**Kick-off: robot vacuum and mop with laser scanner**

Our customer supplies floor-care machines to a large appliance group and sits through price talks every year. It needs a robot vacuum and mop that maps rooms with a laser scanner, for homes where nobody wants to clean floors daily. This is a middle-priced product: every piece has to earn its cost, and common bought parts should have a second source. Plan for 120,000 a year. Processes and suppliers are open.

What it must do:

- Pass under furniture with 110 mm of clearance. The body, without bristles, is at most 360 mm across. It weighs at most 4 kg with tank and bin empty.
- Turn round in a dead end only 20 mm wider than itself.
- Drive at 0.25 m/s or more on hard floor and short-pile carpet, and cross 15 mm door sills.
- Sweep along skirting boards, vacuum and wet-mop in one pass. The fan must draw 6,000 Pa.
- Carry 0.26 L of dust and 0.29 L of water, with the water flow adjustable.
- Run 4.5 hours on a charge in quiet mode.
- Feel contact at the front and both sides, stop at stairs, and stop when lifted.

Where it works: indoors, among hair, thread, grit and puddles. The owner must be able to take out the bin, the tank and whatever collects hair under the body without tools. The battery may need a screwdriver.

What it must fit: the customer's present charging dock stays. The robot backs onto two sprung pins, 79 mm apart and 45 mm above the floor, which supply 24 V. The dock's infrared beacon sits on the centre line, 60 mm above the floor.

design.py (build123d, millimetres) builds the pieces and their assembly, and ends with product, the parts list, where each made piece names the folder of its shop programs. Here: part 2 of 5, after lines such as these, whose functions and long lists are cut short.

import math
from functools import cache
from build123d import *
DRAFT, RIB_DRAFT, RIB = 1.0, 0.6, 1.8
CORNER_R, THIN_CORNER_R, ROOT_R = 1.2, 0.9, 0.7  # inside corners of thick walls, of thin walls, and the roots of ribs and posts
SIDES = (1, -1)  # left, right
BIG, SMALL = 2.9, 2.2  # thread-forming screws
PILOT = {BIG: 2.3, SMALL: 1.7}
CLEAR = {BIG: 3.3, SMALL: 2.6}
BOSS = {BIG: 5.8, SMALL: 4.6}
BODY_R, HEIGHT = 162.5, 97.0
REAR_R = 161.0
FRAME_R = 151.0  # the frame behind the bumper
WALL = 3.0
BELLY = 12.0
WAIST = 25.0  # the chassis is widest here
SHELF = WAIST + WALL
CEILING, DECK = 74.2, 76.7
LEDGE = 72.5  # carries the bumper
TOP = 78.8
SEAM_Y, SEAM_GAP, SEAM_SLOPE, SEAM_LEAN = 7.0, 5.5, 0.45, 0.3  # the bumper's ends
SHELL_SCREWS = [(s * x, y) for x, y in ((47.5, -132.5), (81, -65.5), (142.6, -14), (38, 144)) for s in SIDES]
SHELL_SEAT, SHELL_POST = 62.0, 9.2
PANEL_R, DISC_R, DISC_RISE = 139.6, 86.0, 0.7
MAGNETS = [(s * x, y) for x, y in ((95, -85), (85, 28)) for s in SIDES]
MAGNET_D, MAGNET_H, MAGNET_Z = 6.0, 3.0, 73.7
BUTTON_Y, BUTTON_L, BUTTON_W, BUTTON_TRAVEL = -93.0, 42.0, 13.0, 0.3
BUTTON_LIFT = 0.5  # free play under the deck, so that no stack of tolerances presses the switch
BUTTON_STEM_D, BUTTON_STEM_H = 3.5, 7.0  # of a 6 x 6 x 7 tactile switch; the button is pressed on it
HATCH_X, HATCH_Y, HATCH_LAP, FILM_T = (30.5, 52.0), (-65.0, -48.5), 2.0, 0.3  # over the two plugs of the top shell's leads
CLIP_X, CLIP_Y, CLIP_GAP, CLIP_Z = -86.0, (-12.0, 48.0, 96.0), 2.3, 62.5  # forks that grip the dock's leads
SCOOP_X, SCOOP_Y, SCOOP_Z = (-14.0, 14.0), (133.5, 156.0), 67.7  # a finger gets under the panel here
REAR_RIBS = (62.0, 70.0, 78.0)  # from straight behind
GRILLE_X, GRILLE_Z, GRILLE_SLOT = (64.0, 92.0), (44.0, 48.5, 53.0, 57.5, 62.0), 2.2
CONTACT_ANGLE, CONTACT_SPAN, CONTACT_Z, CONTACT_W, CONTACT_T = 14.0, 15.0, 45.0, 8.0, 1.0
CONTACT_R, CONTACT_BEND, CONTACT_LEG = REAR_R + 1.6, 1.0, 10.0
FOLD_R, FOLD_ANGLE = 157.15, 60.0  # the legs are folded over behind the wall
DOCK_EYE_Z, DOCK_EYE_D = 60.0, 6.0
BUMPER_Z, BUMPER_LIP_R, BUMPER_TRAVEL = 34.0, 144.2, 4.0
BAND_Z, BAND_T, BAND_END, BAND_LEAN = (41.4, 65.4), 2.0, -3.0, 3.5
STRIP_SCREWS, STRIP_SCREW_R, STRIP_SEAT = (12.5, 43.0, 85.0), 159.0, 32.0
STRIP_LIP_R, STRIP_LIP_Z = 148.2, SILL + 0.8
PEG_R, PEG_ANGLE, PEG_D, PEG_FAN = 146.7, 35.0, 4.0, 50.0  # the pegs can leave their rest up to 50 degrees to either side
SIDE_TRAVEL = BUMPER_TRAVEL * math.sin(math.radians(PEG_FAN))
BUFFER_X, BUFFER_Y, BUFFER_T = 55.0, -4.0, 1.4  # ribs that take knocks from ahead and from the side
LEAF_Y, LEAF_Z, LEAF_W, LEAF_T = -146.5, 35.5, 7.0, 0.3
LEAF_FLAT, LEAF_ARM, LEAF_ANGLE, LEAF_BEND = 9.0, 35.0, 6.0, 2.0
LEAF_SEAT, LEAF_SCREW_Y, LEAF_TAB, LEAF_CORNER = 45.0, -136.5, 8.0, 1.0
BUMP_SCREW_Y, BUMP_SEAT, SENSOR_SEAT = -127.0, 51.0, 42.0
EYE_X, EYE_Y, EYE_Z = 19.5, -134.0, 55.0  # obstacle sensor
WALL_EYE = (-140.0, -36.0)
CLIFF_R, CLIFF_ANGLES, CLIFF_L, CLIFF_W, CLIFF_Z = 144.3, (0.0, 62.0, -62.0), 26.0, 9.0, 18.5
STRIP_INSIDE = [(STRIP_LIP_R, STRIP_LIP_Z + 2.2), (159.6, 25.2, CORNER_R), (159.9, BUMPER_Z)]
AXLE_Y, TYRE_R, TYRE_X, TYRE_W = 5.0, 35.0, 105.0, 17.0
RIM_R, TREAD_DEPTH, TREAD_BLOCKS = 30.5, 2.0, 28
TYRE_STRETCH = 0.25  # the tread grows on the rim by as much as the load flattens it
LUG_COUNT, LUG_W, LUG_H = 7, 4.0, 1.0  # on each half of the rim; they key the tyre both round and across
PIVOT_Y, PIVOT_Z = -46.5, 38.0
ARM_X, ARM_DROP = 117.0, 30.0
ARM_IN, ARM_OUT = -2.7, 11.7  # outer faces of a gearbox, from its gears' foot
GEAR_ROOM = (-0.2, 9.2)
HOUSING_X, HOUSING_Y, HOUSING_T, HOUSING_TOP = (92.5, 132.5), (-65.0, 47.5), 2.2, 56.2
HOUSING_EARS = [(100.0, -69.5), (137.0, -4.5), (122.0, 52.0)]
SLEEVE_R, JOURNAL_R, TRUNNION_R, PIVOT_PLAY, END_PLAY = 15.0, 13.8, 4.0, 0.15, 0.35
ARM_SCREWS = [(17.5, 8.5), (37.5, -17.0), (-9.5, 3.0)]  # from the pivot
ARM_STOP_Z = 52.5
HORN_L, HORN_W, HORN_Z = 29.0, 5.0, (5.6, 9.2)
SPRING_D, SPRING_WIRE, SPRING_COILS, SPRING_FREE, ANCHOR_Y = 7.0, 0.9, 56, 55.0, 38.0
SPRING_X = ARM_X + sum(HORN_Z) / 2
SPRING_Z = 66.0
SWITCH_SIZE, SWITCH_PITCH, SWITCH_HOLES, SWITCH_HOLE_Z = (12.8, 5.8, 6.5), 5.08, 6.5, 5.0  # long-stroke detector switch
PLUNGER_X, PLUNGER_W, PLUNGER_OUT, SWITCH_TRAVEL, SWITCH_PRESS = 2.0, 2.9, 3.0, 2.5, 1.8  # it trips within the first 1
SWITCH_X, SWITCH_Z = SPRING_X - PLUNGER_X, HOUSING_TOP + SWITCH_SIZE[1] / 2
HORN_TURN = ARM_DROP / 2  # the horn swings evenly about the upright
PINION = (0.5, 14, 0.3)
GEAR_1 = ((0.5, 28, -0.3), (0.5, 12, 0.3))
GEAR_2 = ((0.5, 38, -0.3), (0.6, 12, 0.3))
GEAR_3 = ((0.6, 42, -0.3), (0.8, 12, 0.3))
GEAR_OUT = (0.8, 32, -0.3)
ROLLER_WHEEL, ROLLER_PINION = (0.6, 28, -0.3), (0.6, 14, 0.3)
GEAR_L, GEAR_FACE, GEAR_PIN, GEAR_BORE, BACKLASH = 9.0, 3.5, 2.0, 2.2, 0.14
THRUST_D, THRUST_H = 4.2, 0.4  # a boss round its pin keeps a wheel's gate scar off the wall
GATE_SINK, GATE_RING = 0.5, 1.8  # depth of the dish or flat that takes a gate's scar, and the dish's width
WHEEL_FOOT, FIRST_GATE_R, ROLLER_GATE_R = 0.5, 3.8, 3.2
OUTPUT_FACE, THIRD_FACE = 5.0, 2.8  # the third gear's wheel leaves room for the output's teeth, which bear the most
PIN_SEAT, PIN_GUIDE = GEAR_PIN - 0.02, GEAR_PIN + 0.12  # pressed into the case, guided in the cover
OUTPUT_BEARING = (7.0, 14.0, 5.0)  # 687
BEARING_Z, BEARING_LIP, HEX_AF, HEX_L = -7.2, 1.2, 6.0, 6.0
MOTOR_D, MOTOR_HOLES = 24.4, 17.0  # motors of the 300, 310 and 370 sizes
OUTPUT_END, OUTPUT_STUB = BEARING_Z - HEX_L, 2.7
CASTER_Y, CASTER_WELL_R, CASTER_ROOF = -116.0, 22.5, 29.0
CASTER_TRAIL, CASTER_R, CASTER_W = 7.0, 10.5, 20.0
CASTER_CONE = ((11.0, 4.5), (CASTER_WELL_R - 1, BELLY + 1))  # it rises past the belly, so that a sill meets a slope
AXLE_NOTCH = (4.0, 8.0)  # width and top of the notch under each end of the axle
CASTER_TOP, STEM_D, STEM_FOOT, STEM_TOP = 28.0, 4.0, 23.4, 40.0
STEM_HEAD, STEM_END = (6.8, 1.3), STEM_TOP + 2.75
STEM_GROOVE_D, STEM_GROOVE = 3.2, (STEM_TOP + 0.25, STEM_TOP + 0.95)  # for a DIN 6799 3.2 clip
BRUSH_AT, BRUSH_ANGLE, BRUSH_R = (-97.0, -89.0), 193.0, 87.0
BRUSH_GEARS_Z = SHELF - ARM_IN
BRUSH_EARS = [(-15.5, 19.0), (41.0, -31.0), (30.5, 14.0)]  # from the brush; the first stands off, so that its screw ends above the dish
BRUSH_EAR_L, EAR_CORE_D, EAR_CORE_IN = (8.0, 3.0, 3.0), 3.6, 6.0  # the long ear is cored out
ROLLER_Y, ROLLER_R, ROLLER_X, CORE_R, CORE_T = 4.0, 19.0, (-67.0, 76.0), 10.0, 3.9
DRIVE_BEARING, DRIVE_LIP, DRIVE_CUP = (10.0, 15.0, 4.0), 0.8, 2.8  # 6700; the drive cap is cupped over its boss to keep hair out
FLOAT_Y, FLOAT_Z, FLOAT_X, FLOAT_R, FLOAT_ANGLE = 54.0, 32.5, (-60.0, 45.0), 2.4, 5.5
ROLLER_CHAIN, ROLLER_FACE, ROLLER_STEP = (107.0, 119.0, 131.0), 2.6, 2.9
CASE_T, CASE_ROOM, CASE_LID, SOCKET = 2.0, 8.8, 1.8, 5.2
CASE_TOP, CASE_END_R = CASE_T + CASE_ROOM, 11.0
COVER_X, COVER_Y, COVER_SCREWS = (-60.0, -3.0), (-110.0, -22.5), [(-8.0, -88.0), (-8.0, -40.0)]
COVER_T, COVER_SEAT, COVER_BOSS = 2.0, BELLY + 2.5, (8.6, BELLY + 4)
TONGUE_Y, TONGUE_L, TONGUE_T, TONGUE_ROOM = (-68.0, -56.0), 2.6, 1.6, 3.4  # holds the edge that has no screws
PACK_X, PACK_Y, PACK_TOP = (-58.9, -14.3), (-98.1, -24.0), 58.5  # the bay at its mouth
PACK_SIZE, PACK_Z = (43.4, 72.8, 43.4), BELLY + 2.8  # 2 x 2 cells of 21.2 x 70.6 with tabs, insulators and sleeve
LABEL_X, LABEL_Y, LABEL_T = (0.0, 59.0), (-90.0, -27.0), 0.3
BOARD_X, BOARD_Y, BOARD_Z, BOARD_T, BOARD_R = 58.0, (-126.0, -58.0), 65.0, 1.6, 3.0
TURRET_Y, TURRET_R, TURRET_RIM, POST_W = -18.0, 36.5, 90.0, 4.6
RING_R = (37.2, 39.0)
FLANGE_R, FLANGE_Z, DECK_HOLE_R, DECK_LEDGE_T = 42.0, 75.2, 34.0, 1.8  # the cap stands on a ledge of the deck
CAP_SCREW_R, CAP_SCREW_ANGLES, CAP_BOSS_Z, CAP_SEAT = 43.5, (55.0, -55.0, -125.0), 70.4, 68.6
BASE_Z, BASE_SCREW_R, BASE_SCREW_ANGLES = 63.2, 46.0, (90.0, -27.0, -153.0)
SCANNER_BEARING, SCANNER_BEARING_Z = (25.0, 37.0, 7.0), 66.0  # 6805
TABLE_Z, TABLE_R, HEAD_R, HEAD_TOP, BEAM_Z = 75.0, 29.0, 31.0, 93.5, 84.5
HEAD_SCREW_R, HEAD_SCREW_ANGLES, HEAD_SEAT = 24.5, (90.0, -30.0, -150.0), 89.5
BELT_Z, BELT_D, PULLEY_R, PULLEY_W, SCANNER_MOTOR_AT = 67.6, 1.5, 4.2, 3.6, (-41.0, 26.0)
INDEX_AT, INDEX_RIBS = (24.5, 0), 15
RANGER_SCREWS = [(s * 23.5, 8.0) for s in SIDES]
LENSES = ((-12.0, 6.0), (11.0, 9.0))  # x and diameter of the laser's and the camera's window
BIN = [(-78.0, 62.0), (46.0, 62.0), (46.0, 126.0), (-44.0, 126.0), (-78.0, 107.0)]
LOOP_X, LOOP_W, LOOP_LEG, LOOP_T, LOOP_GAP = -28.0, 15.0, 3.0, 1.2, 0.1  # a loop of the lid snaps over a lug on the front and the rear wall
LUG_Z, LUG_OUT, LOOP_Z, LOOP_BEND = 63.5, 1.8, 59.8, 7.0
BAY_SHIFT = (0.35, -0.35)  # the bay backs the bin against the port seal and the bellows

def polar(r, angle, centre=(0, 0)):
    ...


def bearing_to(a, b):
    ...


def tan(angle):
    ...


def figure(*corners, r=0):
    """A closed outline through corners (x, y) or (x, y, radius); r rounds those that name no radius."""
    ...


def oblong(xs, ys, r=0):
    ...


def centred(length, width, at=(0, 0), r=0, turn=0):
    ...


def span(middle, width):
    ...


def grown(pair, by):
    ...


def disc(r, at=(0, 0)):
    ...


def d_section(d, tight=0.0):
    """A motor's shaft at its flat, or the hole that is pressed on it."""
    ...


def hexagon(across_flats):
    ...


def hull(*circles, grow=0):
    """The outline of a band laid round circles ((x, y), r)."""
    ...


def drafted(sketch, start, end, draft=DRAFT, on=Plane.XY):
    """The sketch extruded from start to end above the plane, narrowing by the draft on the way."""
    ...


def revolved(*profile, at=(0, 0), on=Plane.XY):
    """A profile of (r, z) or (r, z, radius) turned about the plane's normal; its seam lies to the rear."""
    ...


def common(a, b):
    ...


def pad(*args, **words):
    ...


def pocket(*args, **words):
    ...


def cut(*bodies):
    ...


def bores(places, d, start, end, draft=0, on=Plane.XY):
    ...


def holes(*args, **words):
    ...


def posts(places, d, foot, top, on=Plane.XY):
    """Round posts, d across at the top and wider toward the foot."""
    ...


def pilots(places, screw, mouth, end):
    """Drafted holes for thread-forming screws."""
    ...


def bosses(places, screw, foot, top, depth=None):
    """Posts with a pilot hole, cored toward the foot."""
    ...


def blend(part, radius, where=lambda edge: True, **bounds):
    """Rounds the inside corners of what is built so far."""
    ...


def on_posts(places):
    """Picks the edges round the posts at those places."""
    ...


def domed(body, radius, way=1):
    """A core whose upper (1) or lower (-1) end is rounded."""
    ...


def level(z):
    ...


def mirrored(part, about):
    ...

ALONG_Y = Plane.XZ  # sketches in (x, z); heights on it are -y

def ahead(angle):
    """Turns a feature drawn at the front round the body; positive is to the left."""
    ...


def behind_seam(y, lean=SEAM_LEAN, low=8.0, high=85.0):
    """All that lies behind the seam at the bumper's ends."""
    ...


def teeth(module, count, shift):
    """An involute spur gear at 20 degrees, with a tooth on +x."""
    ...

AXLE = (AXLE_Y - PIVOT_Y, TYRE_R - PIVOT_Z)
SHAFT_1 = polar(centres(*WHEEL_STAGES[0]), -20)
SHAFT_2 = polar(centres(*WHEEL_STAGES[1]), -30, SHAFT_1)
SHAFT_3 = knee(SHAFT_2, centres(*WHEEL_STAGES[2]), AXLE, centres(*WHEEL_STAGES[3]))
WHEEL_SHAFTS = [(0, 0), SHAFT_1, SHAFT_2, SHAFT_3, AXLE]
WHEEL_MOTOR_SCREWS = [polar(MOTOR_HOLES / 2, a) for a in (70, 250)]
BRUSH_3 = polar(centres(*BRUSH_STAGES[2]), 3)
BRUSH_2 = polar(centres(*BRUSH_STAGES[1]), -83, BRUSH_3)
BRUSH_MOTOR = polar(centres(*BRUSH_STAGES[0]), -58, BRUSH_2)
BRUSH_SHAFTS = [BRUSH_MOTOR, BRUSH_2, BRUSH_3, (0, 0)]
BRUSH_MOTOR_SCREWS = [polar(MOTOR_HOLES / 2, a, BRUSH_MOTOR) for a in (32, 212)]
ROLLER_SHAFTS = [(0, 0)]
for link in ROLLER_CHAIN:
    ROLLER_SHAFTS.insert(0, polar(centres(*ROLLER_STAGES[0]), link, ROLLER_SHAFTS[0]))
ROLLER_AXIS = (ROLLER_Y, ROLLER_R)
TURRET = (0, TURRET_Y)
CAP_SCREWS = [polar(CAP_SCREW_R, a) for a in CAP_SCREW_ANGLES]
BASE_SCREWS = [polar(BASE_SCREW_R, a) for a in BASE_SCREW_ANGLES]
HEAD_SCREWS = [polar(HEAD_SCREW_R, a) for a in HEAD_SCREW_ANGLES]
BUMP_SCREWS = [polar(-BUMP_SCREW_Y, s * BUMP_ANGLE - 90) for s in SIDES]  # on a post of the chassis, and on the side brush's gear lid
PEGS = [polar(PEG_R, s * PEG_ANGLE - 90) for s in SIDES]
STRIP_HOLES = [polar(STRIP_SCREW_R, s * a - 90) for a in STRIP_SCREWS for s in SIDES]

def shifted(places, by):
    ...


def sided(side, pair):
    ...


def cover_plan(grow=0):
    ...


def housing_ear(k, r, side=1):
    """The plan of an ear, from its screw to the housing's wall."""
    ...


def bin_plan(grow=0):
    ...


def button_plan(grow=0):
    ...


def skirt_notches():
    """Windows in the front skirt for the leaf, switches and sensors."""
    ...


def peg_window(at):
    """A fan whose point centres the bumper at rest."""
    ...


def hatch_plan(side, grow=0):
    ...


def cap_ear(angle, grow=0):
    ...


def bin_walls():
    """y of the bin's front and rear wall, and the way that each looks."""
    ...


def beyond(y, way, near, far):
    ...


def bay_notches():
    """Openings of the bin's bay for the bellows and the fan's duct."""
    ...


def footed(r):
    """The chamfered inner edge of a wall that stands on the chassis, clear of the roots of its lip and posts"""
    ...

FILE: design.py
@cache
def top_shell_blank():
    """The top shell without the slots in its rear wall."""
    rear = SEAM_Y + SEAM_GAP
    with BuildPart() as part:
        # Deck, front ledge and skirt, rear rim and wall
        add(revolved((0, DECK), (PANEL_R - 0.1, DECK), (PANEL_R, LEDGE, THIN_CORNER_R), (FRAME_R - 0.55, LEDGE), (FRAME_R - 0.05, SHELF), (0, SHELF)))
        add(common(revolved((0, DECK), (PANEL_R + 0.5, DECK), (PANEL_R + 0.6, TOP), (REAR_R - 1.8, TOP - 0.6, 1.5), (REAR_R - 0.05, SHELF),
                            (0, SHELF)), behind_seam(rear)))
        cut(revolved((0, CEILING), (PANEL_R - 2.3, CEILING, CORNER_R), (PANEL_R - 2.2, LEDGE - 2.2), (FRAME_R - 2.75, LEDGE - 2.2, CORNER_R),
                     *footed(FRAME_R - 2.3), (0, SHELF)))
        cut(common(revolved((0, CEILING), (PANEL_R + 3.2, CEILING), (PANEL_R + 3.3, TOP - 2.8, CORNER_R), (REAR_R - 4.7, TOP - 3.4, CORNER_R),
                            *footed(REAR_R - 0.05 - WALL), (0, SHELF)), behind_seam(rear + WALL)))
        wall = revolved((REAR_R - 8, SHELF + 14), (REAR_R - 2, SHELF + 14), (REAR_R - 3.4, TOP - 2), (REAR_R - 12, TOP - 2))
        add([common(ahead(180 + s * angle) * drafted(oblong(span(0, RIB), (-170, -130)), SHELF + 13, TOP, -RIB_DRAFT), wall) for angle in REAR_RIBS
             for s in SIDES])
        blend(part, ROOT_R, lambda edge: (edge @ 0.5).Z > SHELF + 15, y=(29, 80), z=(SHELF + 13, DECK - 0.5))
        for s in SIDES:  # the step behind the bumper's end
            blend(part, ROOT_R, x=sided(s, (PANEL_R - 1.5, REAR_R)), y=(SEAM_Y, 29))
        cut(*skirt_notches())

        # Under the deck: the bin's bay with room for the loops of its lid, keepers of the hood's trunnions, bosses, stops and ribs
        pad(Pos(*BAY_SHIFT) * bin_plan(3.5), CEILING + 0.5, SHELF + 0.5)
        for y, way in bin_walls():
            pad(oblong(span(LOOP_X, LOOP_W + 7), beyond(y, way, 0, 6), 1), CEILING + 0.5, LOOP_Z - 3.5)
        for x in FLOAT_X:
            pad(oblong(span(x, 6), (FLOAT_Y - 0.4, FLOAT_Y + 1.0)), FLOAT_Z + FLOAT_R + 0.3, CEILING + 0.5, -RIB_DRAFT)
            pad(oblong(span(x, 1.4), (FLOAT_Y, BIN[0][1] + 0.5)), FLOAT_Z + 5, CEILING + 0.5, -RIB_DRAFT)
        for y in CLIP_Y:
            for s in SIDES:
                pad(centred(1.8, 4, (CLIP_X + s * (CLIP_GAP + 1.6) / 2, y)), CEILING + 0.5, CLIP_Z, RIB_DRAFT)
        pad(oblong(span(ROLLER_X[1] + 6, 1.6), (-24, -4)), CEILING + 0.5, float_stop_height())
        for s in SIDES:
            pad(oblong(sided(s, (64, 65.5)), (-116, -45)), CEILING + 0.5, CEILING - 3)
        posts(MAGNETS, 13, CEILING + 0.5, MAGNET_Z - MAGNET_H - 1.6)
        cups = shifted(CAP_SCREWS, TURRET)
        pad(disc(FLANGE_R + 2.6, TURRET), CEILING + 0.5, FLANGE_Z - DECK_LEDGE_T, 20)
        posts(cups, 8.6, CEILING + 0.5, CAP_SEAT)
        posts(shifted(BASE_SCREWS, TURRET), BOSS[BIG], CEILING + 0.5, BASE_Z + 2)
        feet = [LEDGE - 1.5 if y < rear and math.hypot(x, y) > PANEL_R else CEILING + 0.5 if y < rear else TOP - 2 for x, y in SHELL_SCREWS]
        for at, foot in zip(SHELL_SCREWS, feet):
            posts([at], BOSS[BIG], foot, SHELL_SEAT)
        blend(part, ROOT_R, x=span(0, 220), y=(-120, 133), z=(0, CEILING + 0.01))
        blend(part, ROOT_R, on_posts([at for at in SHELL_SCREWS if math.hypot(*at) > PANEL_R]))
        for at, foot in zip(SHELL_SCREWS, feet):
            pilots([at], BIG, SHELL_SEAT, min(foot - 0.8, SHELL_SEAT + 5.5 * PILOT[BIG]))
        pilots(shifted(BASE_SCREWS, TURRET), BIG, BASE_Z + 2, CEILING - 0.3)
        pocket(Pos(*BAY_SHIFT) * bin_plan(0.6), DECK, SHELF - 1)
        cut(*bay_notches())
        for y, way in bin_walls():
            cut(domed(drafted(oblong(span(LOOP_X, LOOP_W + 2.6), beyond(y, way, -3, 3.7), 1), DECK, LOOP_Z - 1.5), ROOT_R, -1))
        holes(MAGNETS, 9.8, DECK, MAGNET_Z, DRAFT)
        holes(MAGNETS, MAGNET_D + 0.1, MAGNET_Z, MAGNET_Z - MAGNET_H)

        # Finger scoop under the panel's rear edge
        pad(oblong(grown(SCOOP_X, 2), grown(SCOOP_Y, 2), 8), DECK - 0.3, SCOOP_Z - 2, 3)
        cut(domed(drafted(oblong(SCOOP_X, SCOOP_Y, 6), SCOOP_Z, TOP + 1, -3), CORNER_R, -1))

        # Ledge and cups for the turret's cap
        cut(*[Pos(*TURRET) * drafted(plan, FLANGE_Z, DECK, -DRAFT) for plan in (disc(FLANGE_R + 0.25), *(cap_ear(a, 0.3) for a in CAP_SCREW_ANGLES))])
        holes(cups, BOSS[SMALL] + 0.6, CAP_BOSS_Z - 0.1, FLANGE_Z, -DRAFT)
        holes(cups, CLEAR[SMALL], CAP_SEAT, CAP_BOSS_Z)

        # Openings for turret, button, plugs and the bumper's pegs
        holes([TURRET], 2 * DECK_HOLE_R, CEILING - 2, DECK)
        cut(Pos(0, BUTTON_Y) * drafted(button_plan(0.3), DECK, CEILING, -12))
        for s, peg in zip(SIDES, PEGS):
            pocket(hatch_plan(s), CEILING - 2, DECK, 0)
            pocket(hatch_plan(s, HATCH_LAP), DECK - FILM_T - 0.1, DECK, 0)
            pocket(peg_window(peg), LEDGE - 2.2 - CORNER_R / 2, LEDGE + THIN_CORNER_R, 0)
    return part.part


def float_stop_height():
    """Where the top of the roller's gear case stands when the hood has floated up."""
    motor = shifted(ROLLER_SHAFTS[:1], ROLLER_AXIS)[0]
    pivot = (FLOAT_Y, FLOAT_Z)
    return polar(math.dist(pivot, motor), bearing_to(pivot, motor) - FLOAT_ANGLE, pivot)[1] + 13


def contact_legs():
    """x of both legs of the left charging contact."""
    return [(REAR_R + 1) * math.sin(math.radians(CONTACT_ANGLE + s * CONTACT_SPAN / 2)) for s in (-1, 1)]


def rear_wall_openings():
    grilles = [drafted(oblong(sided(s, GRILLE_X), span(z, GRILLE_SLOT), 0.9), -124, -156, -RIB_DRAFT, ALONG_Y) for s in SIDES for z in GRILLE_Z]
    slots = [drafted(centred(CONTACT_T + 0.1, CONTACT_W + 0.1, (s * x, CONTACT_Z)), 5 - math.sqrt(REAR_R**2 - x * x), -165, 0, ALONG_Y) for s in SIDES
             for x in contact_legs()]
    return grilles + slots + bores([(0, DOCK_EYE_Z)], DOCK_EYE_D, -155, -165, on=ALONG_Y)


def make_top_shell():
    with BuildPart() as part:
        add(top_shell_blank())
        for s in SIDES:  # pads that back the charging contacts
            backing = oblong(sided(s, grown(contact_legs(), -2.5)), span(CONTACT_Z, CONTACT_W - 1))
            ring = drafted(disc(CONTACT_R - CONTACT_T - 0.03), SHELF, TOP, 0) - drafted(disc(REAR_R - 2), SHELF, TOP, 0)
            add(common(drafted(backing, -130, -170, 0, ALONG_Y), ring))
        cut(*rear_wall_openings())
    return part.part


def make_top_panel():
    with BuildPart() as part:
        add(revolved((0, DECK), (PANEL_R, DECK), (PANEL_R - 0.05, TOP, 0.8), (0, TOP)))
        add(revolved((0, TOP - 0.5), (DISC_R + 1, TOP - 0.5), (DISC_R - 0.7, TOP + DISC_RISE), (0, TOP + DISC_RISE), at=TURRET))
        holes([TURRET], 2 * RING_R[1] + 0.6, DECK, TOP + 1, -DRAFT)
        cut(Pos(0, BUTTON_Y) * drafted(button_plan(0.4), DECK, TOP + 1, -10))
        posts(MAGNETS, 9, DECK + 0.5, MAGNET_Z + 0.1)
        holes(MAGNETS, MAGNET_D + 0.1, MAGNET_Z, DECK + 0.1)
    return part.part


def make_button():
    flange = CEILING - BUTTON_LIFT - 1.4
    with BuildPart() as part:
        pad(button_plan(), flange + 0.5, TOP + DISC_RISE + 0.3)
        fillet(part.faces().sort_by(Axis.Z)[-1].edges(), 1.0)
        pad(button_plan(1.6), flange, CEILING - BUTTON_LIFT)
        pocket(button_plan(-1.7), flange, TOP - 0.8)
        stem = BOARD_Z + BOARD_T + BUTTON_STEM_H  # a socket on the switch's stem
        posts([(0, 0)], BUTTON_STEM_D + 2.2, TOP - 0.5, stem - 2.8)
        grip = BUTTON_STEM_D / 2 - 0.03
        cut(revolved((0, stem - 2.8), (grip + 0.3, stem - 2.8), (grip, stem - 2.4), (grip, stem), (1.25, stem), (1.2, TOP - 0.8), (0, TOP - 0.8)))
        for slit in ((7, 1.2), (1.2, 7)):  # its four fingers spring, so that the plastic bears no hoop stress
            pocket(centred(*slit), stem - 2.8, TOP - 1.6)
    return part.part


def make_hatch_film():
    with BuildPart() as part:
        pad(hatch_plan(1, HATCH_LAP - 0.2), 0, FILM_T, 0)
    return part.part


def make_battery_cover():
    top, edge = BELLY + COVER_T, COVER_X[0]
    with BuildPart() as part:
        pad(cover_plan(), top, BELLY)
        posts(COVER_SCREWS, COVER_BOSS[0], top - 0.5, COVER_BOSS[1])
        holes(COVER_SCREWS, 5.9, BELLY, COVER_SEAT, DRAFT)
        holes(COVER_SCREWS, CLEAR[BIG], COVER_SEAT, COVER_BOSS[1])
        for x in grown(PACK_X, -11.5):  # ribs that carry the pack
            pad(oblong(span(x, 1.2), grown(PACK_Y, -6)), top - 0.5, PACK_Z)
        tongue = figure((edge, top), (edge, top + 0.1), (edge - TONGUE_L, top + 0.1), (edge - TONGUE_L + 0.03, top + TONGUE_T - 0.4),
                        (edge - TONGUE_L + 0.4, top + TONGUE_T), (edge + TONGUE_T - 0.2, top + TONGUE_T), (edge + TONGUE_T, top))
        pad(tongue, -TONGUE_Y[0], -TONGUE_Y[1], 0, ALONG_Y)
    return part.part


def make_label():
    with BuildPart() as part:
        pad(centred(LABEL_X[1] - LABEL_X[0], LABEL_Y[1] - LABEL_Y[0], r=3), 0, LABEL_T, 0)
    return part.part


def make_drop_window():
    with BuildPart() as part:
        pad(centred(CLIFF_L - 0.1, CLIFF_W - 0.1, r=2.45), 1.5, WAIST - CLIFF_Z, -RIB_DRAFT)
        pocket(oblong((CLIFF_L / 2 - GATE_SINK, CLIFF_L), span(0, 2 * CLIFF_W)), 1.5, WAIST - CLIFF_Z, RIB_DRAFT)  # room for the gate's scar
        pad(centred(CLIFF_L - 2.6, CLIFF_W - 2.6, r=1.2), 1.5, 0.2)
        pocket(centred(CLIFF_L - 4.6, CLIFF_W - 3.6, r=0.8), 2.0, WAIST - CLIFF_Z, -RIB_DRAFT)
        holes([(0, 0)], 1.6, 0.2, 0.5, 30)  # a dimple between the sender and the receiver
    return part.part


# ---------------------------------------------------------------- bumper

def bumper_skin(z, depth=0):
    """A point of the bumper's leaning outer wall, or so far under it."""
    return BODY_R - (z - BUMPER_Z) * tan(2.4) - depth, z


def leaf_tip():
    reach = LEAF_ARM - 4.5
    return LEAF_FLAT + reach * math.cos(math.radians(LEAF_ANGLE)), LEAF_Y - LEAF_T - reach * math.sin(math.radians(LEAF_ANGLE))


@cache
def bumper_blank():
    """The bumper without the recess for its window."""
    skin = [(BUMPER_LIP_R, TOP), (*bumper_skin(76.2), 1.5), bumper_skin(BUMPER_Z)]
    with BuildPart() as part:
        add(revolved(*skin, (159.9, BUMPER_Z), (159.8, 38.6, CORNER_R), (158, 39.6), (157.6, 74.1, CORNER_R), (BUMPER_LIP_R + 0.05, 76.3)))
        inside = revolved((BUMPER_LIP_R + 0.5, TOP - 1), bumper_skin(75.4, 1), bumper_skin(BUMPER_Z, 1), (BUMPER_LIP_R + 0.5, BUMPER_Z))
        # Screw ribs, buffers, pegs, glides and pads for the leaf
        skirt, lean = FRAME_R - 0.55, (LEDGE - BUMPER_Z) * tan(RIB_DRAFT)
        buffer = math.sqrt(skirt**2 - (BUFFER_X - BUFFER_T / 2 - lean) ** 2) + BUMPER_TRAVEL + lean
        ribs = [drafted(disc(2.1, at), BUMPER_Z, TOP, -RIB_DRAFT) for at in STRIP_HOLES]
        for s in SIDES:
            ribs.append(drafted(oblong(span(s * BUFFER_X, BUFFER_T), (-160, -buffer)), BUMPER_Z, TOP, -RIB_DRAFT))
            ribs.append(drafted(oblong(sided(s, (skirt + SIDE_TRAVEL + lean, 170)), span(BUFFER_Y, BUFFER_T)), BUMPER_Z, TOP, -RIB_DRAFT))
            ribs.append(drafted(oblong(span(s * leaf_tip()[0], 1.4), (-160, leaf_tip()[1])), LEAF_Z + LEAF_W / 2 - 1, TOP, -RIB_DRAFT))
        add([common(rib, inside) for rib in ribs])
        posts(PEGS, PEG_D - 0.1, 76.8, LEDGE - 2.1)
        for angle in (-78, -25, 25, 78):
            add(ahead(angle) * drafted(oblong(span(0, 1.5), (-150.2, -146)), LEDGE, 76.6, -DRAFT))
        holes(STRIP_HOLES, PILOT[SMALL], BUMPER_Z, BUMPER_Z + 5.8)
        cut(behind_seam(SEAM_Y))
    return part.part


def band(depth, grow):
    """The window band from so far under the bumper's skin outward."""
    low, high = grown(BAND_Z, grow)
    ring = revolved(bumper_skin(low + 0.4, depth), bumper_skin(high - 0.4, depth), bumper_skin(high), bumper_skin(high + 0.4, -depth),
                    bumper_skin(low - 0.4, -depth), bumper_skin(low))
    return common(ring, drafted(oblong((-180, 180), (-180, BAND_END + grow)), low - 1, high + 1, BAND_LEAN))


def sensor_ports():
    return [drafted(oblong((-17, 17), span(EYE_Z, 12), 2), 150, 165, -DRAFT, ALONG_Y),
            drafted(oblong(span(WALL_EYE[1], 22), span(EYE_Z, 10), 2), -148, -165, -DRAFT, Plane.YZ)]


def make_bumper():
    with BuildPart() as part:
        add(bumper_blank())
        cut(band(BAND_T + 0.05, 0.25), *sensor_ports())
    return part.part


def make_bumper_window():
    with BuildPart() as part:
        low, high = BAND_Z
        add(revolved(bumper_skin(low + 0.4, BAND_T), bumper_skin(high - 0.4, BAND_T), bumper_skin(high), bumper_skin(low)))
        add(drafted(oblong((-180, 180), (-180, BAND_END)), low - 1, high + 1, BAND_LEAN), mode=Mode.INTERSECT)
    return part.part

def make_bumper_strip():
    with BuildPart() as part:
        add(revolved((STRIP_LIP_R + 0.1, STRIP_LIP_Z), (150, STRIP_LIP_Z), (BODY_R - 0.2, 23.8, 2.5), (BODY_R, BUMPER_Z), *STRIP_INSIDE[::-1]))
        inside = revolved((STRIP_LIP_R + 0.3, STRIP_LIP_Z + 1.5), (161, 24.8), (161.3, BUMPER_Z), (STRIP_LIP_R + 0.3, BUMPER_Z))
        add([common(drafted(disc(3.5, at), BUMPER_Z, 18, -RIB_DRAFT), inside) for at in STRIP_HOLES])
        for angle in (-76, -28, 28, 76):  # ribs that run under the chassis' flange
            add(common(ahead(angle) * drafted(oblong(span(0, 1.5), (-160, -149)), WAIST - 0.4, 17, -DRAFT), inside))
        for angle, width, r in [*((a, 33, 155.0) for a in CLIFF_ANGLES), (bearing_to((0, 0), BRUSH_AT) + 90, 14, 152.0)]:
            cut(ahead(angle) * drafted(figure((-width / 2 - 6, -145), (width / 2 + 6, -145), (width / 2, -r, 4), (-width / 2, -r, 4)),
                                       STRIP_LIP_Z - 1, WAIST, DRAFT))
        holes(STRIP_HOLES, 4.5, STRIP_SEAT, STRIP_LIP_Z, -RIB_DRAFT)
        holes(STRIP_HOLES, CLEAR[SMALL], STRIP_SEAT, BUMPER_Z)
        cut(behind_seam(SEAM_Y))
    return part.part


def strip_section(line, thickness):
    """A strip of sheet left of a line through points (x, y) or (x, y, bend radius on that line)."""
    with BuildSketch() as sketch:
        with BuildLine() as path:
            Polyline(*[p[:2] for p in line])
            for p in line:
                if len(p) > 2:
                    fillet(path.vertices().sort_by_distance(p[:2])[0], p[2])
            offset(amount=thickness, side=Side.LEFT)
        make_face()
    return sketch.face()


def make_bumper_leaf():
    x, y = polar(LEAF_ARM, -LEAF_ANGLE, (LEAF_FLAT, 0))
    r, t, top = LEAF_BEND, LEAF_T, LEAF_SEAT - LEAF_Z
    with BuildPart() as part:
        pad(strip_section([(x, y), (LEAF_FLAT, 0, r + t), (-LEAF_FLAT, 0, r + t), (-x, y)], t), 0, LEAF_W, 0)
        pad(strip_section([(0, LEAF_W - 1), (0, top, r), (LEAF_SCREW_Y - LEAF_Y + LEAF_TAB / 2, top)], t), -LEAF_TAB / 2, LEAF_TAB / 2, 0, Plane.YZ)
        short = [e for e in part.edges().filter_by(GeomType.LINE) if abs(e.length - t) < 0.01]
        fillet([e for e in short if abs(e.center().X) > x - 1 or e.center().Y > LEAF_SCREW_Y - LEAF_Y], LEAF_CORNER)
        holes([(0, LEAF_SCREW_Y - LEAF_Y)], CLEAR[BIG], top - 1, top + 1)
    return part.part


def leg_end(x):
    return math.sqrt(CONTACT_R**2 - x * x) - CONTACT_LEG


def leg_fold(x):
    return math.sqrt(FOLD_R**2 - (x + CONTACT_T / 2) ** 2)


def make_charging_contact(folded=True):
    """A bowed strip on the rear wall, with two legs that are pushed through it and folded over."""
    xs, t = grown(contact_legs(), CONTACT_T / 2), CONTACT_T
    with BuildSketch() as outer:
        Circle(CONTACT_R)
        add(oblong(xs, (100, 200)), mode=Mode.INTERSECT)
        fillet(outer.vertices().sort_by(Axis.Y)[-2:], CONTACT_BEND + t)
    with BuildSketch() as inner:
        Circle(CONTACT_R - t)
        add(oblong(grown(xs, -t), (90, 200)), mode=Mode.INTERSECT)
        fillet(inner.vertices().sort_by(Axis.Y)[-2:], CONTACT_BEND)
    with BuildPart() as part:
        pad(outer.face(), *span(0, CONTACT_W), 0)
        pocket(inner.face(), *span(0, CONTACT_W), 0)
        for x in contact_legs():
            pocket(oblong(span(x, 2 * t), (90, leg_end(x))), *span(0, CONTACT_W), 0)
        fillet([e for e in part.edges().filter_by(Axis.X) if abs(e.length - t) < 0.01 and any(abs(e.center().Y - leg_end(x)) < 0.01
                for x in contact_legs())], t / 2)
        for x in contact_legs() if folded else ():
            hinge = Axis((x + t / 2 + CONTACT_BEND, leg_fold(x), 0), (0, 0, 1))
            arc = math.radians(FOLD_ANGLE) * (CONTACT_BEND + t / 2)
            tab = common(part.part, drafted(oblong(span(x, 2 * t), (90, leg_fold(x) - arc)), -CONTACT_W, CONTACT_W, 0))
            pocket(oblong(span(x, 2 * t), (90, leg_fold(x))), *span(0, CONTACT_W), 0)
            add(Solid.revolve(ALONG_Y.offset(-leg_fold(x)) * centred(t, CONTACT_W, (x, 0)), FOLD_ANGLE, hinge))
            add((Pos(0, arc) * tab).rotate(hinge, FOLD_ANGLE))
    return part.part


# ---------------------------------------------------------------- scanner

def make_turret_cap():
    with BuildPart() as part:
        add(revolved((0, HEIGHT), (TURRET_R - 0.15, HEIGHT, 1.0), (TURRET_R, TURRET_RIM), (TURRET_R - 1.9, TURRET_RIM), (TURRET_R - 2.1, HEIGHT - 2),
                     (0, HEIGHT - 2)))
        ring_top = TOP + DISC_RISE + 0.6
        add(revolved((RING_R[0] + 0.05, FLANGE_Z), (FLANGE_R, FLANGE_Z), (FLANGE_R - 0.05, DECK - 0.1), (RING_R[1] - 0.05, DECK - 0.1),
                     (RING_R[1] - 0.15, ring_top - 0.8), (RING_R[0] + 0.6, ring_top), (RING_R[0] - 0.05, ring_top)))
        post = revolved((TURRET_R - 3.7, HEIGHT - 1.5), (TURRET_R - 1, HEIGHT - 1.5), (TURRET_R - 0.5, TURRET_RIM + 0.5), (TURRET_R, TURRET_RIM),
                        (RING_R[0] - 0.05, ring_top), (RING_R[0] + 0.5, ring_top - 0.5), (RING_R[0] + 0.5, ring_top - 2.5),
                        (TURRET_R - 3.3, ring_top - 2.5))
        for angle in (0, 120, 240):
            add(common(post, ahead(angle) * drafted(oblong(span(0, POST_W + 0.2), (-45, -30)), HEIGHT - 1, ring_top - 3)))
        blend(part, THIN_CORNER_R, z=level(HEIGHT - 2))
        for angle in CAP_SCREW_ANGLES:
            pad(cap_ear(angle), FLANGE_Z, DECK - 0.1)
        pocket(oblong(span(0, FLANGE_R), (FLANGE_R - GATE_SINK, FLANGE_R + 1)), FLANGE_Z, DECK, -DRAFT)  # room for the gate's scar
        bosses(CAP_SCREWS, SMALL, FLANGE_Z + 0.5, CAP_BOSS_Z, 5.4)
    return part.part


SCANNER_MOTOR_SCREWS = [polar(MOTOR_HOLES / 2, bearing_to((0, 0), SCANNER_MOTOR_AT) + a, SCANNER_MOTOR_AT) for a in (90, -90)]


def make_scanner_base():
    bore, top = SCANNER_BEARING[0] / 2, BASE_Z + 2
    with BuildPart() as part:
        pad(hull(((0, 0), HEAD_R + 1), (SCANNER_MOTOR_AT, 13), *[(at, 4) for at in BASE_SCREWS]), BASE_Z, top)
        pocket(oblong((HEAD_R + 2, 60), (-13, 40), 2), BASE_Z, top, 0)
        add(revolved((0, top - 0.5), (bore + 1.45, top - 0.5), (bore + 1.4, SCANNER_BEARING_Z), (bore - 0.06, SCANNER_BEARING_Z),
                     (bore - 0.12, TABLE_Z - 3), (bore - 0.5, TABLE_Z - 2.5), (0, TABLE_Z - 2.5)))
        blend(part, ROOT_R, z=level(top))
        holes([(0, 0)], 20.5, TABLE_Z, top, RIB_DRAFT)
        holes([(0, 0), SCANNER_MOTOR_AT], 6.6, BASE_Z, top)
        holes([INDEX_AT], 5.0, BASE_Z, top)
        holes(BASE_SCREWS, CLEAR[BIG], BASE_Z, top)
        holes(SCANNER_MOTOR_SCREWS, 2.4, BASE_Z, top)
    return part.part


def make_turntable():
    seat, low, under = SCANNER_BEARING[1] / 2, SCANNER_BEARING_Z, SCANNER_BEARING_Z + SCANNER_BEARING[2]
    with BuildPart() as part:
        add(revolved((7, TABLE_Z), (TABLE_R - 0.09, TABLE_Z), (TABLE_R + 0.01, BELT_Z - 0.8, ROOT_R), (TABLE_R + 1.4, BELT_Z - 0.9),
                     (TABLE_R + 1.4, low - 0.2), (TABLE_R - 1.5, low - 0.2), (TABLE_R - 1.7, under + 0.4),
                     (seat + 1.95, under + 0.4), (seat + 1.8, low), (seat + 0.5, low), (seat + 0.14, low + 0.5), (seat + 0.07, under),
                     (seat - 1.4, under), (seat - 1.45, under + 0.4), (7, under + 0.4)))
        rib = drafted(oblong((seat + 1, TABLE_R - 1), span(0, 1.3)), under + 1, low + 2.5)
        add([Rot(0, 0, 360 * k / INDEX_RIBS) * rib for k in (*range(INDEX_RIBS), 0.5)])  # the sensor counts them; the odd one marks zero
        blend(part, THIN_CORNER_R - 0.1, lambda edge: (edge @ 0.5).Z > low + 3 and math.hypot((edge @ 0.5).X, (edge @ 0.5).Y) > seat + 1)
        bosses(HEAD_SCREWS, SMALL, TABLE_Z - 0.5, HEAD_SEAT)
        bosses(RANGER_SCREWS, SMALL, TABLE_Z - 0.5, TABLE_Z + 5, 5.4)
        blend(part, ROOT_R, z=level(TABLE_Z))
    return part.part


@cache
def scanner_head_blank():
    with BuildPart() as part:
        add(revolved((0, HEAD_TOP), (HEAD_R - 0.3, HEAD_TOP, 1.2), (HEAD_R, BELT_Z + 1), (TABLE_R + 0.25, BELT_Z + 1),
                     (TABLE_R, HEAD_TOP - 1.7, ROOT_R), (0, HEAD_TOP - 1.7)))
        posts(HEAD_SCREWS, 7.2, HEAD_TOP - 1, HEAD_SEAT)
        holes(HEAD_SCREWS, 4.7, HEAD_TOP, HEAD_SEAT + 1.6)
        holes(HEAD_SCREWS, CLEAR[SMALL], HEAD_SEAT, HEAD_SEAT + 1.6)
    return part.part


def lens_windows():
    return [drafted(disc(d / 2, (x, BEAM_Z)), 22, HEAD_R + 1, -DRAFT, ALONG_Y) for x, d in LENSES]


def make_scanner_head():
    with BuildPart() as part:
        add(scanner_head_blank())
        cut(*lens_windows())
    return part.part


def make_scanner_pulley(groove=True):
    with BuildPart() as part:
        pad(disc(PULLEY_R + 1), *span(0, PULLEY_W))
        if groove:
            cut(revolved((PULLEY_R, -0.65), (PULLEY_R, 0.65), (PULLEY_R + 1.5, 0.95), (PULLEY_R + 1.5, -0.95)))
        pocket(d_section(2.0, 0.06), -2, 2, 0)
    return part.part


# ---------------------------------------------------------------- gears

def gate_dish(r, face, depth, at=(0, 0)):
    """A shallow ring in a face, in which a pin gate's scar lies or runs."""
    inner, outer = span(r, GATE_RING)
    return revolved((inner, face), (outer, face), (outer - 0.2, face + depth), (inner + 0.2, face + depth), at=at)


def compound_gear(wheel, pinion, face=GEAR_FACE):
    top = WHEEL_FOOT + face
    with BuildPart() as part:
        pad(teeth(*wheel), WHEEL_FOOT, top, 0)
        pad(teeth(*pinion), top, GEAR_L - 0.3, 0)
        pad(disc(THRUST_D / 2), THRUST_H, GEAR_L, 0)
        if (rim := wheel[0] * (wheel[1] / 2 - 1.55) - 1.8) > 6:  # cored to an even web
            cut(revolved((3.4, WHEEL_FOOT), (rim, WHEEL_FOOT), (rim - 0.2, top - 1.9), (3.6, top - 1.9)))
        else:
            cut(gate_dish(FIRST_GATE_R, WHEEL_FOOT, GATE_SINK))
        holes([(0, 0)], GEAR_BORE, 0, GEAR_L)
    return part.part


def make_first_gear():
    return compound_gear(*GEAR_1)


def make_second_gear():
    return compound_gear(*GEAR_2)


def make_third_gear():
    return compound_gear(*GEAR_3, THIRD_FACE)


def make_motor_pinion():
    with BuildPart() as part:
        pad(teeth(*PINION), 0, GEAR_FACE + 0.5, 0)
        pocket(d_section(2.0, 0.06), 0, GEAR_FACE + 0.5, 0)
    return part.part


def make_output_gear():
    seat, foot = OUTPUT_BEARING[0] / 2 + 0.01, GEAR_L - 0.3 - OUTPUT_FACE
    with BuildPart() as part:
        pad(teeth(*GEAR_OUT), foot, foot + OUTPUT_FACE, 0)
        cut(revolved((5.2, foot), (9.2, foot), (9.0, foot + 2.8), (5.4, foot + 2.8)))
        add(revolved((0, BEARING_Z + 0.1), (seat - 0.3, BEARING_Z + 0.1), (seat, BEARING_Z + 0.5), (seat, BEARING_Z + 5), (4.1, BEARING_Z + 5),
                     (4.2, foot), (4.2, GEAR_L), (OUTPUT_STUB, GEAR_L), (OUTPUT_STUB, ARM_OUT - 0.5), (OUTPUT_STUB - 0.4, ARM_OUT - 0.1),
                     (0, ARM_OUT - 0.1)))
        pad(hexagon(HEX_AF - 0.45), BEARING_Z + 0.1, OUTPUT_END + 0.2, RIB_DRAFT)
        pilots([(0, 0)], BIG, OUTPUT_END, OUTPUT_END + 9)
        holes([(0, 0)], 3.0, ARM_OUT, OUTPUT_END + 10.5, RIB_DRAFT)
    return part.part


def make_roller_pinion():
    with BuildPart() as part:
        pad(teeth(*ROLLER_PINION), 0, ROLLER_STEP, 0)
        pocket(d_section(2.3, 0.06), 0, ROLLER_STEP, 0)
    return part.part


def make_roller_gear():
    with BuildPart() as part:
        pad(teeth(*ROLLER_PINION), 0, ROLLER_STEP, 0)
        top = ROLLER_STEP + ROLLER_FACE
        pad(teeth(*ROLLER_WHEEL), ROLLER_STEP, top, 0)
        cut(revolved((2.3, top), (6.2, top), (6.0, top - GATE_SINK), (2.5, top - GATE_SINK)))  # sinks the gate
        holes([(0, 0)], GEAR_BORE, 0, 6)
    return part.part


def make_roller_socket_gear():
    foot = CASE_T + 0.2
    with BuildPart() as part:
        pad(teeth(*ROLLER_WHEEL), foot, foot + ROLLER_FACE, 0)
        seat, end = DRIVE_BEARING[0] / 2 + 0.01, CASE_T - DRIVE_BEARING[2] - 0.4
        add(revolved((0, end), (seat - 0.3, end), (seat, end + 0.4), (seat, CASE_T), (seat + 0.7, CASE_T), (seat + 0.7, foot), (0, foot)))
        pad(disc(3.2), foot + ROLLER_FACE, CASE_TOP - 0.2, RIB_DRAFT)
        pad(disc(2.4), CASE_TOP - 0.2, CASE_TOP + CASE_LID - 0.1, 0)
        pocket(centred(SOCKET, SOCKET, r=0.6), end, 3.0, RIB_DRAFT)
        holes([(0, 0)], 2.4, CASE_TOP + CASE_LID, 4.8, RIB_DRAFT)
    return part.part


# ---------------------------------------------------------------- wheel modules

def arm_plan(grow=0):
    return hull(((0, 0), SLEEVE_R + 0.3), (SHAFT_2, 12.8), (SHAFT_3, 15.6), (AXLE, 16.0), grow=grow)


def bearing_boss(at):
    """Boss and seat for the output's ball bearing, which goes in from the gears' side and is trapped between a lip and the output gear's shoulder."""
    outer, end = OUTPUT_BEARING[1] / 2, BEARING_Z - BEARING_LIP
    posts([at], OUTPUT_BEARING[1] + 4, ARM_IN + 0.5, end)
    cut(revolved((0, end), (outer - 1.1, end), (outer - 1.1, BEARING_Z), (outer - 0.02, BEARING_Z), (outer - 0.02, BEARING_Z + 4.6),
                 (outer + 0.2, BEARING_Z + 5), (outer + 0.25, 0), (0, 0), at=at))


@cache
def make_left_arm_case():
    """The gear arm, in (y, z) from its pivot; its height runs outboard."""
    floor, rim = GEAR_ROOM
    stop = ARM_STOP_Z - PIVOT_Z
    with BuildPart() as part:
        pad(arm_plan(), rim, ARM_IN)
        pad(oblong((AXLE[0] - 7, AXLE[0] + 5), (stop - 2.6, stop)), rim, rim - 8.5, RIB_DRAFT)  # stop lug
        add(Rot(0, 0, HORN_TURN) * drafted(figure((-HORN_W / 2, 13), (HORN_W / 2, 13), (HORN_W / 2, HORN_L + 3, 2), (-HORN_W / 2, HORN_L + 3, 2)),
                                           *HORN_Z[::-1]))
        holes([polar(HORN_L, 90 + HORN_TURN)], 2.0, *HORN_Z)  # eye for the spring
        shoulder, end = HOUSING_X[0] + HOUSING_T + END_PLAY - ARM_X, HOUSING_X[0] - 1 - ARM_X
        add(revolved((MOTOR_D / 2 + 0.15, ARM_IN), (SLEEVE_R, ARM_IN), (SLEEVE_R - 0.25, shoulder), (JOURNAL_R, shoulder), (JOURNAL_R - 0.04, end),
                     (MOTOR_D / 2 + 0.38, end)))
        cut(domed(drafted(arm_plan(-2.0), rim, floor), ROOT_R, -1))
        posts(ARM_SCREWS, BOSS[SMALL], floor - 0.5, rim)
        pilots(ARM_SCREWS, SMALL, rim, floor + 1.5)
        bearing_boss(AXLE)
        blend(part, ROOT_R, lambda edge: edge.radius < SLEEVE_R - 1, z=level(ARM_IN))
        holes([(0, 0)], 6.6, ARM_IN, floor)
        holes(WHEEL_MOTOR_SCREWS, 3.3, ARM_IN, floor)
        posts([SHAFT_1, SHAFT_3], THRUST_D, floor - 0.5, floor + THRUST_H)
        holes(WHEEL_SHAFTS[1:4], PIN_SEAT, floor + THRUST_H, floor - 1.3)
    return part.part


def make_right_arm_case():
    return mirrored(make_left_arm_case(), Plane.XY)


@cache
def make_left_arm_cover():
    rim, wall = GEAR_ROOM[1], HOUSING_X[1] - HOUSING_T - ARM_X
    with BuildPart() as part:
        pad(arm_plan(), rim, ARM_OUT)
        chamfer(part.faces().sort_by(Axis.Z)[-1].edges(), 0.8)
        add(revolved((0, rim + 1), (6, rim + 1), (6, wall - END_PLAY), (TRUNNION_R, wall - END_PLAY), (TRUNNION_R - 0.04, wall + 3), (0, wall + 3)))
        holes([(0, 0)], 4.6, rim, wall + 1.2, DRAFT)
        holes([AXLE], 2 * OUTPUT_STUB + 0.25, rim, ARM_OUT)
        posts([SHAFT_2], THRUST_D, rim + 0.5, rim - THRUST_H)
        holes(WHEEL_SHAFTS[1:4], PIN_GUIDE, rim - THRUST_H, rim + 1.5)
        holes(ARM_SCREWS, CLEAR[SMALL], rim, ARM_OUT)
        holes(ARM_SCREWS, 4.5, ARM_OUT - 1.1, ARM_OUT)
    return part.part


def make_right_arm_cover():
    return mirrored(make_left_arm_cover(), Plane.XY)


def dropped_horn(z):
    """y of the horn's rear face at that height, with the wheel fully out."""
    return PIVOT_Y + (HORN_W / 2 + (z - PIVOT_Z) * math.sin(math.radians(HORN_TURN))) / math.cos(math.radians(HORN_TURN))


SWITCH_Y = dropped_horn(SWITCH_Z + PLUNGER_W / 2) - SWITCH_PRESS + PLUNGER_OUT  # it trips in the last 3 mm of the wheel's drop


@cache
def make_left_wheel_housing():
    t, roof, arch = HOUSING_T, HOUSING_TOP - HOUSING_T, TYRE_R + 1.5
    tyre_side = TYRE_X + TYRE_W / 2 + 1.3
    drum = lambda r: drafted(disc(r, (AXLE_Y, TYRE_R)), 80, 140, 0, Plane.YZ)
    with BuildPart() as part:
        pad(oblong(HOUSING_X, HOUSING_Y), PIVOT_Z, HOUSING_TOP, RIB_DRAFT)
        chamfer(part.faces().sort_by(Axis.Z)[-1].edges().filter_by(Axis.X), 3)
        add(common(drafted(oblong((HOUSING_X[0], tyre_side + t), HOUSING_Y), PIVOT_Z, 80, RIB_DRAFT), drum(arch + 2)))
        add([drafted(housing_ear(k, 3.4), PIVOT_Z, PIVOT_Z + WALL) for k in range(len(HOUSING_EARS))])
        inside = drafted(oblong(grown(HOUSING_X, -t), grown(HOUSING_Y, -t)), PIVOT_Z, roof, RIB_DRAFT)
        cut(inside.chamfer(1.8, None, inside.faces().sort_by(Axis.Z)[-1].edges().filter_by(Axis.X)))
        cut(common(drafted(oblong((HOUSING_X[0] + t, tyre_side), HOUSING_Y), PIVOT_Z, 80, RIB_DRAFT), drum(arch)))
        blend(part, ROOT_R)
        holes([(PIVOT_Y, PIVOT_Z)], 2 * (JOURNAL_R + PIVOT_PLAY), HOUSING_X[0] - 1, HOUSING_X[0] + t + 1, on=Plane.YZ)
        holes([(PIVOT_Y, PIVOT_Z)], 2 * (TRUNNION_R + PIVOT_PLAY), HOUSING_X[1] - t - 1, HOUSING_X[1] + 1, on=Plane.YZ)
        holes(HOUSING_EARS, CLEAR[BIG], PIVOT_Z, PIVOT_Z + WALL)
        # Slot for the horn, whose end stops the drop; upper stop; spring anchor; pegs for the switch; fence for the leads
        pocket(oblong(span(SPRING_X, 5), (PIVOT_Y - 12.6, dropped_horn(HOUSING_TOP))), roof, HOUSING_TOP, 0)
        pad(oblong((ARM_X + 7.2, ARM_X + 9.2), span(AXLE_Y - 1, 10)), roof + 0.5, ARM_STOP_Z)
        posts([(SPRING_X, ANCHOR_Y)], 6.6, HOUSING_TOP - 0.5, SPRING_Z - 0.7)
        posts([(SPRING_X, ANCHOR_Y)], 4.6, SPRING_Z - 1, SPRING_Z + 0.7)
        pilots([(SPRING_X, ANCHOR_Y)], BIG, SPRING_Z + 0.7, HOUSING_TOP)
        add(bores([(SWITCH_X + s * SWITCH_HOLES / 2, SWITCH_Y + SWITCH_HOLE_Z) for s in SIDES], 2.09, HOUSING_TOP - 0.5, HOUSING_TOP + 5, RIB_DRAFT))
        pad(oblong((HOUSING_X[1] - 2.8, HOUSING_X[1] - 1.1), (PIVOT_Y - 3, PIVOT_Y + 22)), HOUSING_TOP - 0.5, SPRING_Z + 3, RIB_DRAFT)
    return part.part


def make_right_wheel_housing():
    return mirrored(make_left_wheel_housing(), Plane.YZ)


def rim_lugs(r, draft):
    """Lugs that stand so far out, from the rim's middle to each edge, under every fourth block of the tread."""
    return [Rot(0, 0, 360 * (k / LUG_COUNT + (s < 0) * 2.5 / TREAD_BLOCKS)) * drafted(oblong((RIM_R - 1.6, r), span(0, LUG_W)), 0,
            s * TYRE_W / 2, draft)
            for s in SIDES for k in range(LUG_COUNT)]


def make_wheel_hub():
    """Along z as the gears are; the tyre's middle is at 0."""
    half, end, face = TYRE_W / 2, OUTPUT_END + ARM_X - TYRE_X, BEARING_Z + ARM_X - TYRE_X
    with BuildPart() as part:
        add(revolved((0, end - WALL), (RIM_R - 2.4, end - WALL), (RIM_R - 2.2, -half), (RIM_R - 0.1, -half), (RIM_R, 0), (RIM_R - 0.1, half),
                     (RIM_R - 2.2, half), (RIM_R - 2.4, end), (0, end)))
        blend(part, CORNER_R, z=level(end - WALL))
        posts([(0, 0)], 8.8, end - 0.5, face)
        for k in range(6):
            add(Rot(0, 0, 60 * k) * drafted(oblong((4, RIM_R - 1.5), span(0, 1.5)), end - 0.5, face - BEARING_LIP - 0.6, RIB_DRAFT))
        blend(part, THIN_CORNER_R)
        add(rim_lugs(RIM_R + LUG_H, RIB_DRAFT))
        pocket(hexagon(HEX_AF - 0.25), face, end, RIB_DRAFT)
        holes([(0, 0)], CLEAR[BIG], end - WALL, end)
    return part.part


def make_tyre():
    pitch, root, bore = 360 / TREAD_BLOCKS, TYRE_R - TREAD_DEPTH, RIM_R - TYRE_STRETCH
    with BuildPart() as part:
        add(revolved((bore, -TYRE_W / 2), (root - 0.1, -TYRE_W / 2), (root, 0), (root - 0.1, TYRE_W / 2), (bore, TYRE_W / 2), (bore - 0.09, 0)))
        for s in SIDES:  # two rows of blocks, half a pitch apart
            block = drafted(figure(polar(root - 1, -0.42 * pitch), polar(TYRE_R + 0.08, -0.36 * pitch), polar(TYRE_R + 0.08, 0.36 * pitch),
                                   polar(root - 1, 0.42 * pitch)), 0, s * TYRE_W / 2)
            add([Rot(0, 0, pitch * (k + (s < 0) / 2)) * block for k in range(TREAD_BLOCKS)])
        cut(*rim_lugs(bore + LUG_H, -RIB_DRAFT))
    return part.part


# ---------------------------------------------------------------- caster

@cache
def caster_arch(grow, width):
    """The room round the barrel of the roller."""
    half, (mid, end) = width / 2, (CASTER_R + grow + by for by in (0.3, -1.9))
    with BuildSketch() as plan:
        with BuildLine():
            for s in SIDES:
                ThreePointArc((s * half, s * end), (0, s * mid), (-s * half, s * end))
                Line((s * half, s * end), (s * half, -s * end))
        make_face()
    crown = figure((-mid - 0.5, 0), (mid + 0.5, 0), (mid + 0.2, 2 * CASTER_R + grow + 2.5, 8 + grow), (-mid - 0.2, 2 * CASTER_R + grow + 2.5, 8 + grow))
    return Pos(0, CASTER_TRAIL) * common(drafted(crown, -20, 20, 0, Plane.YZ), drafted(plan.face(), 0, 30))


def caster_holder_blank():
    (tip, low), (r, rim) = CASTER_CONE
    with BuildPart() as part:
        dome = revolved((0, low), (tip, low, 12), (r, rim, 1), (r + 0.15, CASTER_TOP - 1), (0, CASTER_TOP - 1))
        add(dome)
        cut(revolved((0, low + 2), (tip - 0.7, low + 2, 8), (r - 2, rim + 0.95, 1), (r - 1.8, CASTER_TOP - 1), (0, CASTER_TOP - 1)))
        add(common(caster_arch(3.1, CASTER_W + 6.4),
                   revolved((0, low + 1), (tip - 0.35, low + 1, 11), (r - 0.6, rim + 0.8, 1), (r - 0.5, CASTER_TOP), (0, CASTER_TOP))))
        blend(part, THIN_CORNER_R, y=(-r, 0))
        posts([(0, 0)], 8.4, 22, CASTER_TOP - 0.1)
        blend(part, THIN_CORNER_R, z=(2 * CASTER_R, CASTER_TOP))
        cut(caster_arch(1.0, CASTER_W + 1.4))
        blend(part, THIN_CORNER_R, x=span(0, CASTER_W + 2))
        pocket(centred(CASTER_W + 4.6, AXLE_NOTCH[0], (0, CASTER_TRAIL)), low, AXLE_NOTCH[1], 3)
        holes([(0, 0)], 7.6, 10, STEM_FOOT, RIB_DRAFT)
        holes([(0, 0)], STEM_D - 0.06, 23, CASTER_TOP)
    return part.part


def axle_bore(side):  # the axle is pressed in from the side
    return drafted(disc(2.91 / 2, (CASTER_TRAIL, CASTER_R)), side * CASTER_W / 2, side * CASTER_WELL_R, 0, Plane.YZ)


def make_caster_holder():
    with BuildPart() as part:
        add(caster_holder_blank())
        cut(*map(axle_bore, SIDES))
    return part.part


def make_caster_roller():
    half, r = CASTER_W / 2, CASTER_R
    with BuildPart() as part:
        with BuildSketch(Plane.YZ):
            with BuildLine():
                ThreePointArc((r - 2.2, -half), (r, 0), (r - 2.2, half))
                Polyline((r - 2.2, half), (0, half), (0, -half), (r - 2.2, -half))
            make_face()
        revolve(axis=Axis.Z)
        for s in SIDES:
            cut(revolved((3.4, s * half), (r - 3.4, s * half), (r - 3.55, s * 1.2), (3.6, s * 1.2)))
            holes([(0, 0)], 3.2, 0, s * half, -RIB_DRAFT)
    return part.part


def make_caster_stem():
    r, rim, root, under = STEM_D / 2, STEM_HEAD[0] / 2, STEM_GROOVE_D / 2, STEM_FOOT - STEM_HEAD[1]
    with BuildPart() as part:
        add(revolved((0, under), (rim, under, 0.3), (rim, STEM_FOOT, 0.3), (r, STEM_FOOT), (r, STEM_END - 0.4), (r - 0.4, STEM_END), (0, STEM_END)))
        cut(revolved(*[(a, STEM_GROOVE[k]) for a, k in ((root, 0), (rim, 0), (rim, 1), (root, 1))]))
    return part.part


# ---------------------------------------------------------------- side brush

def brush_case_plan(grow=0):
    return hull(((0, 0), 15.7), (BRUSH_3, 15.4), (BRUSH_2, 12.3), (BRUSH_MOTOR, 12.8), grow=grow)


def along_ear(at, by):
    """The point so far from an ear's screw toward the nearest shaft."""
    return polar(by, bearing_to(at, min(BRUSH_SHAFTS, key=lambda shaft: math.dist(at, shaft))), at)


def brush_ears():
    return [hull((at, 3.5), (along_ear(at, length), 3.6)) for at, length in zip(BRUSH_EARS, BRUSH_EAR_L)]


def make_brush_case():
    floor, rim = GEAR_ROOM
    with BuildPart() as part:
        pad(brush_case_plan(), rim, ARM_IN)
        add([drafted(ear, rim, ARM_IN) for ear in brush_ears()])
        pocket(brush_case_plan(-1.8), rim, floor)
        blend(part, THIN_CORNER_R)
        bearing_boss((0, 0))
        blend(part, THIN_CORNER_R, z=level(ARM_IN))
        posts([BRUSH_3], THRUST_D, floor - 0.5, floor + THRUST_H)
        holes(BRUSH_SHAFTS[1:3], PIN_SEAT, floor + THRUST_H, floor - 1.3)
        holes(BRUSH_EARS, CLEAR[BIG], ARM_IN, rim, -RIB_DRAFT)
        holes([along_ear(BRUSH_EARS[0], EAR_CORE_IN)], EAR_CORE_D, rim, floor, DRAFT)
    return part.part


def make_brush_lid():
    rim = GEAR_ROOM[1]
    with BuildPart() as part:
        pad(brush_case_plan(), rim, ARM_OUT)
        add([drafted(ear, rim, ARM_OUT) for ear in brush_ears()])
        holes([(0, 0)], 2 * OUTPUT_STUB + 0.25, rim, ARM_OUT)
        holes([BRUSH_MOTOR], 6.6, rim, ARM_OUT)
        holes(BRUSH_MOTOR_SCREWS, 2.4, rim, ARM_OUT)
        posts([BRUSH_2], THRUST_D, rim + 0.5, rim - THRUST_H)
        holes(BRUSH_SHAFTS[1:3], PIN_GUIDE, rim - THRUST_H, rim + 1.5)
        holes(BRUSH_EARS, CLEAR[BIG], rim, ARM_OUT)
        bosses(shifted(BUMP_SCREWS[1:], [-v for v in BRUSH_AT]), BIG, ARM_OUT - 0.5, BUMP_SEAT - BRUSH_GEARS_Z, 9)  # carries the right bumper switch
    return part.part
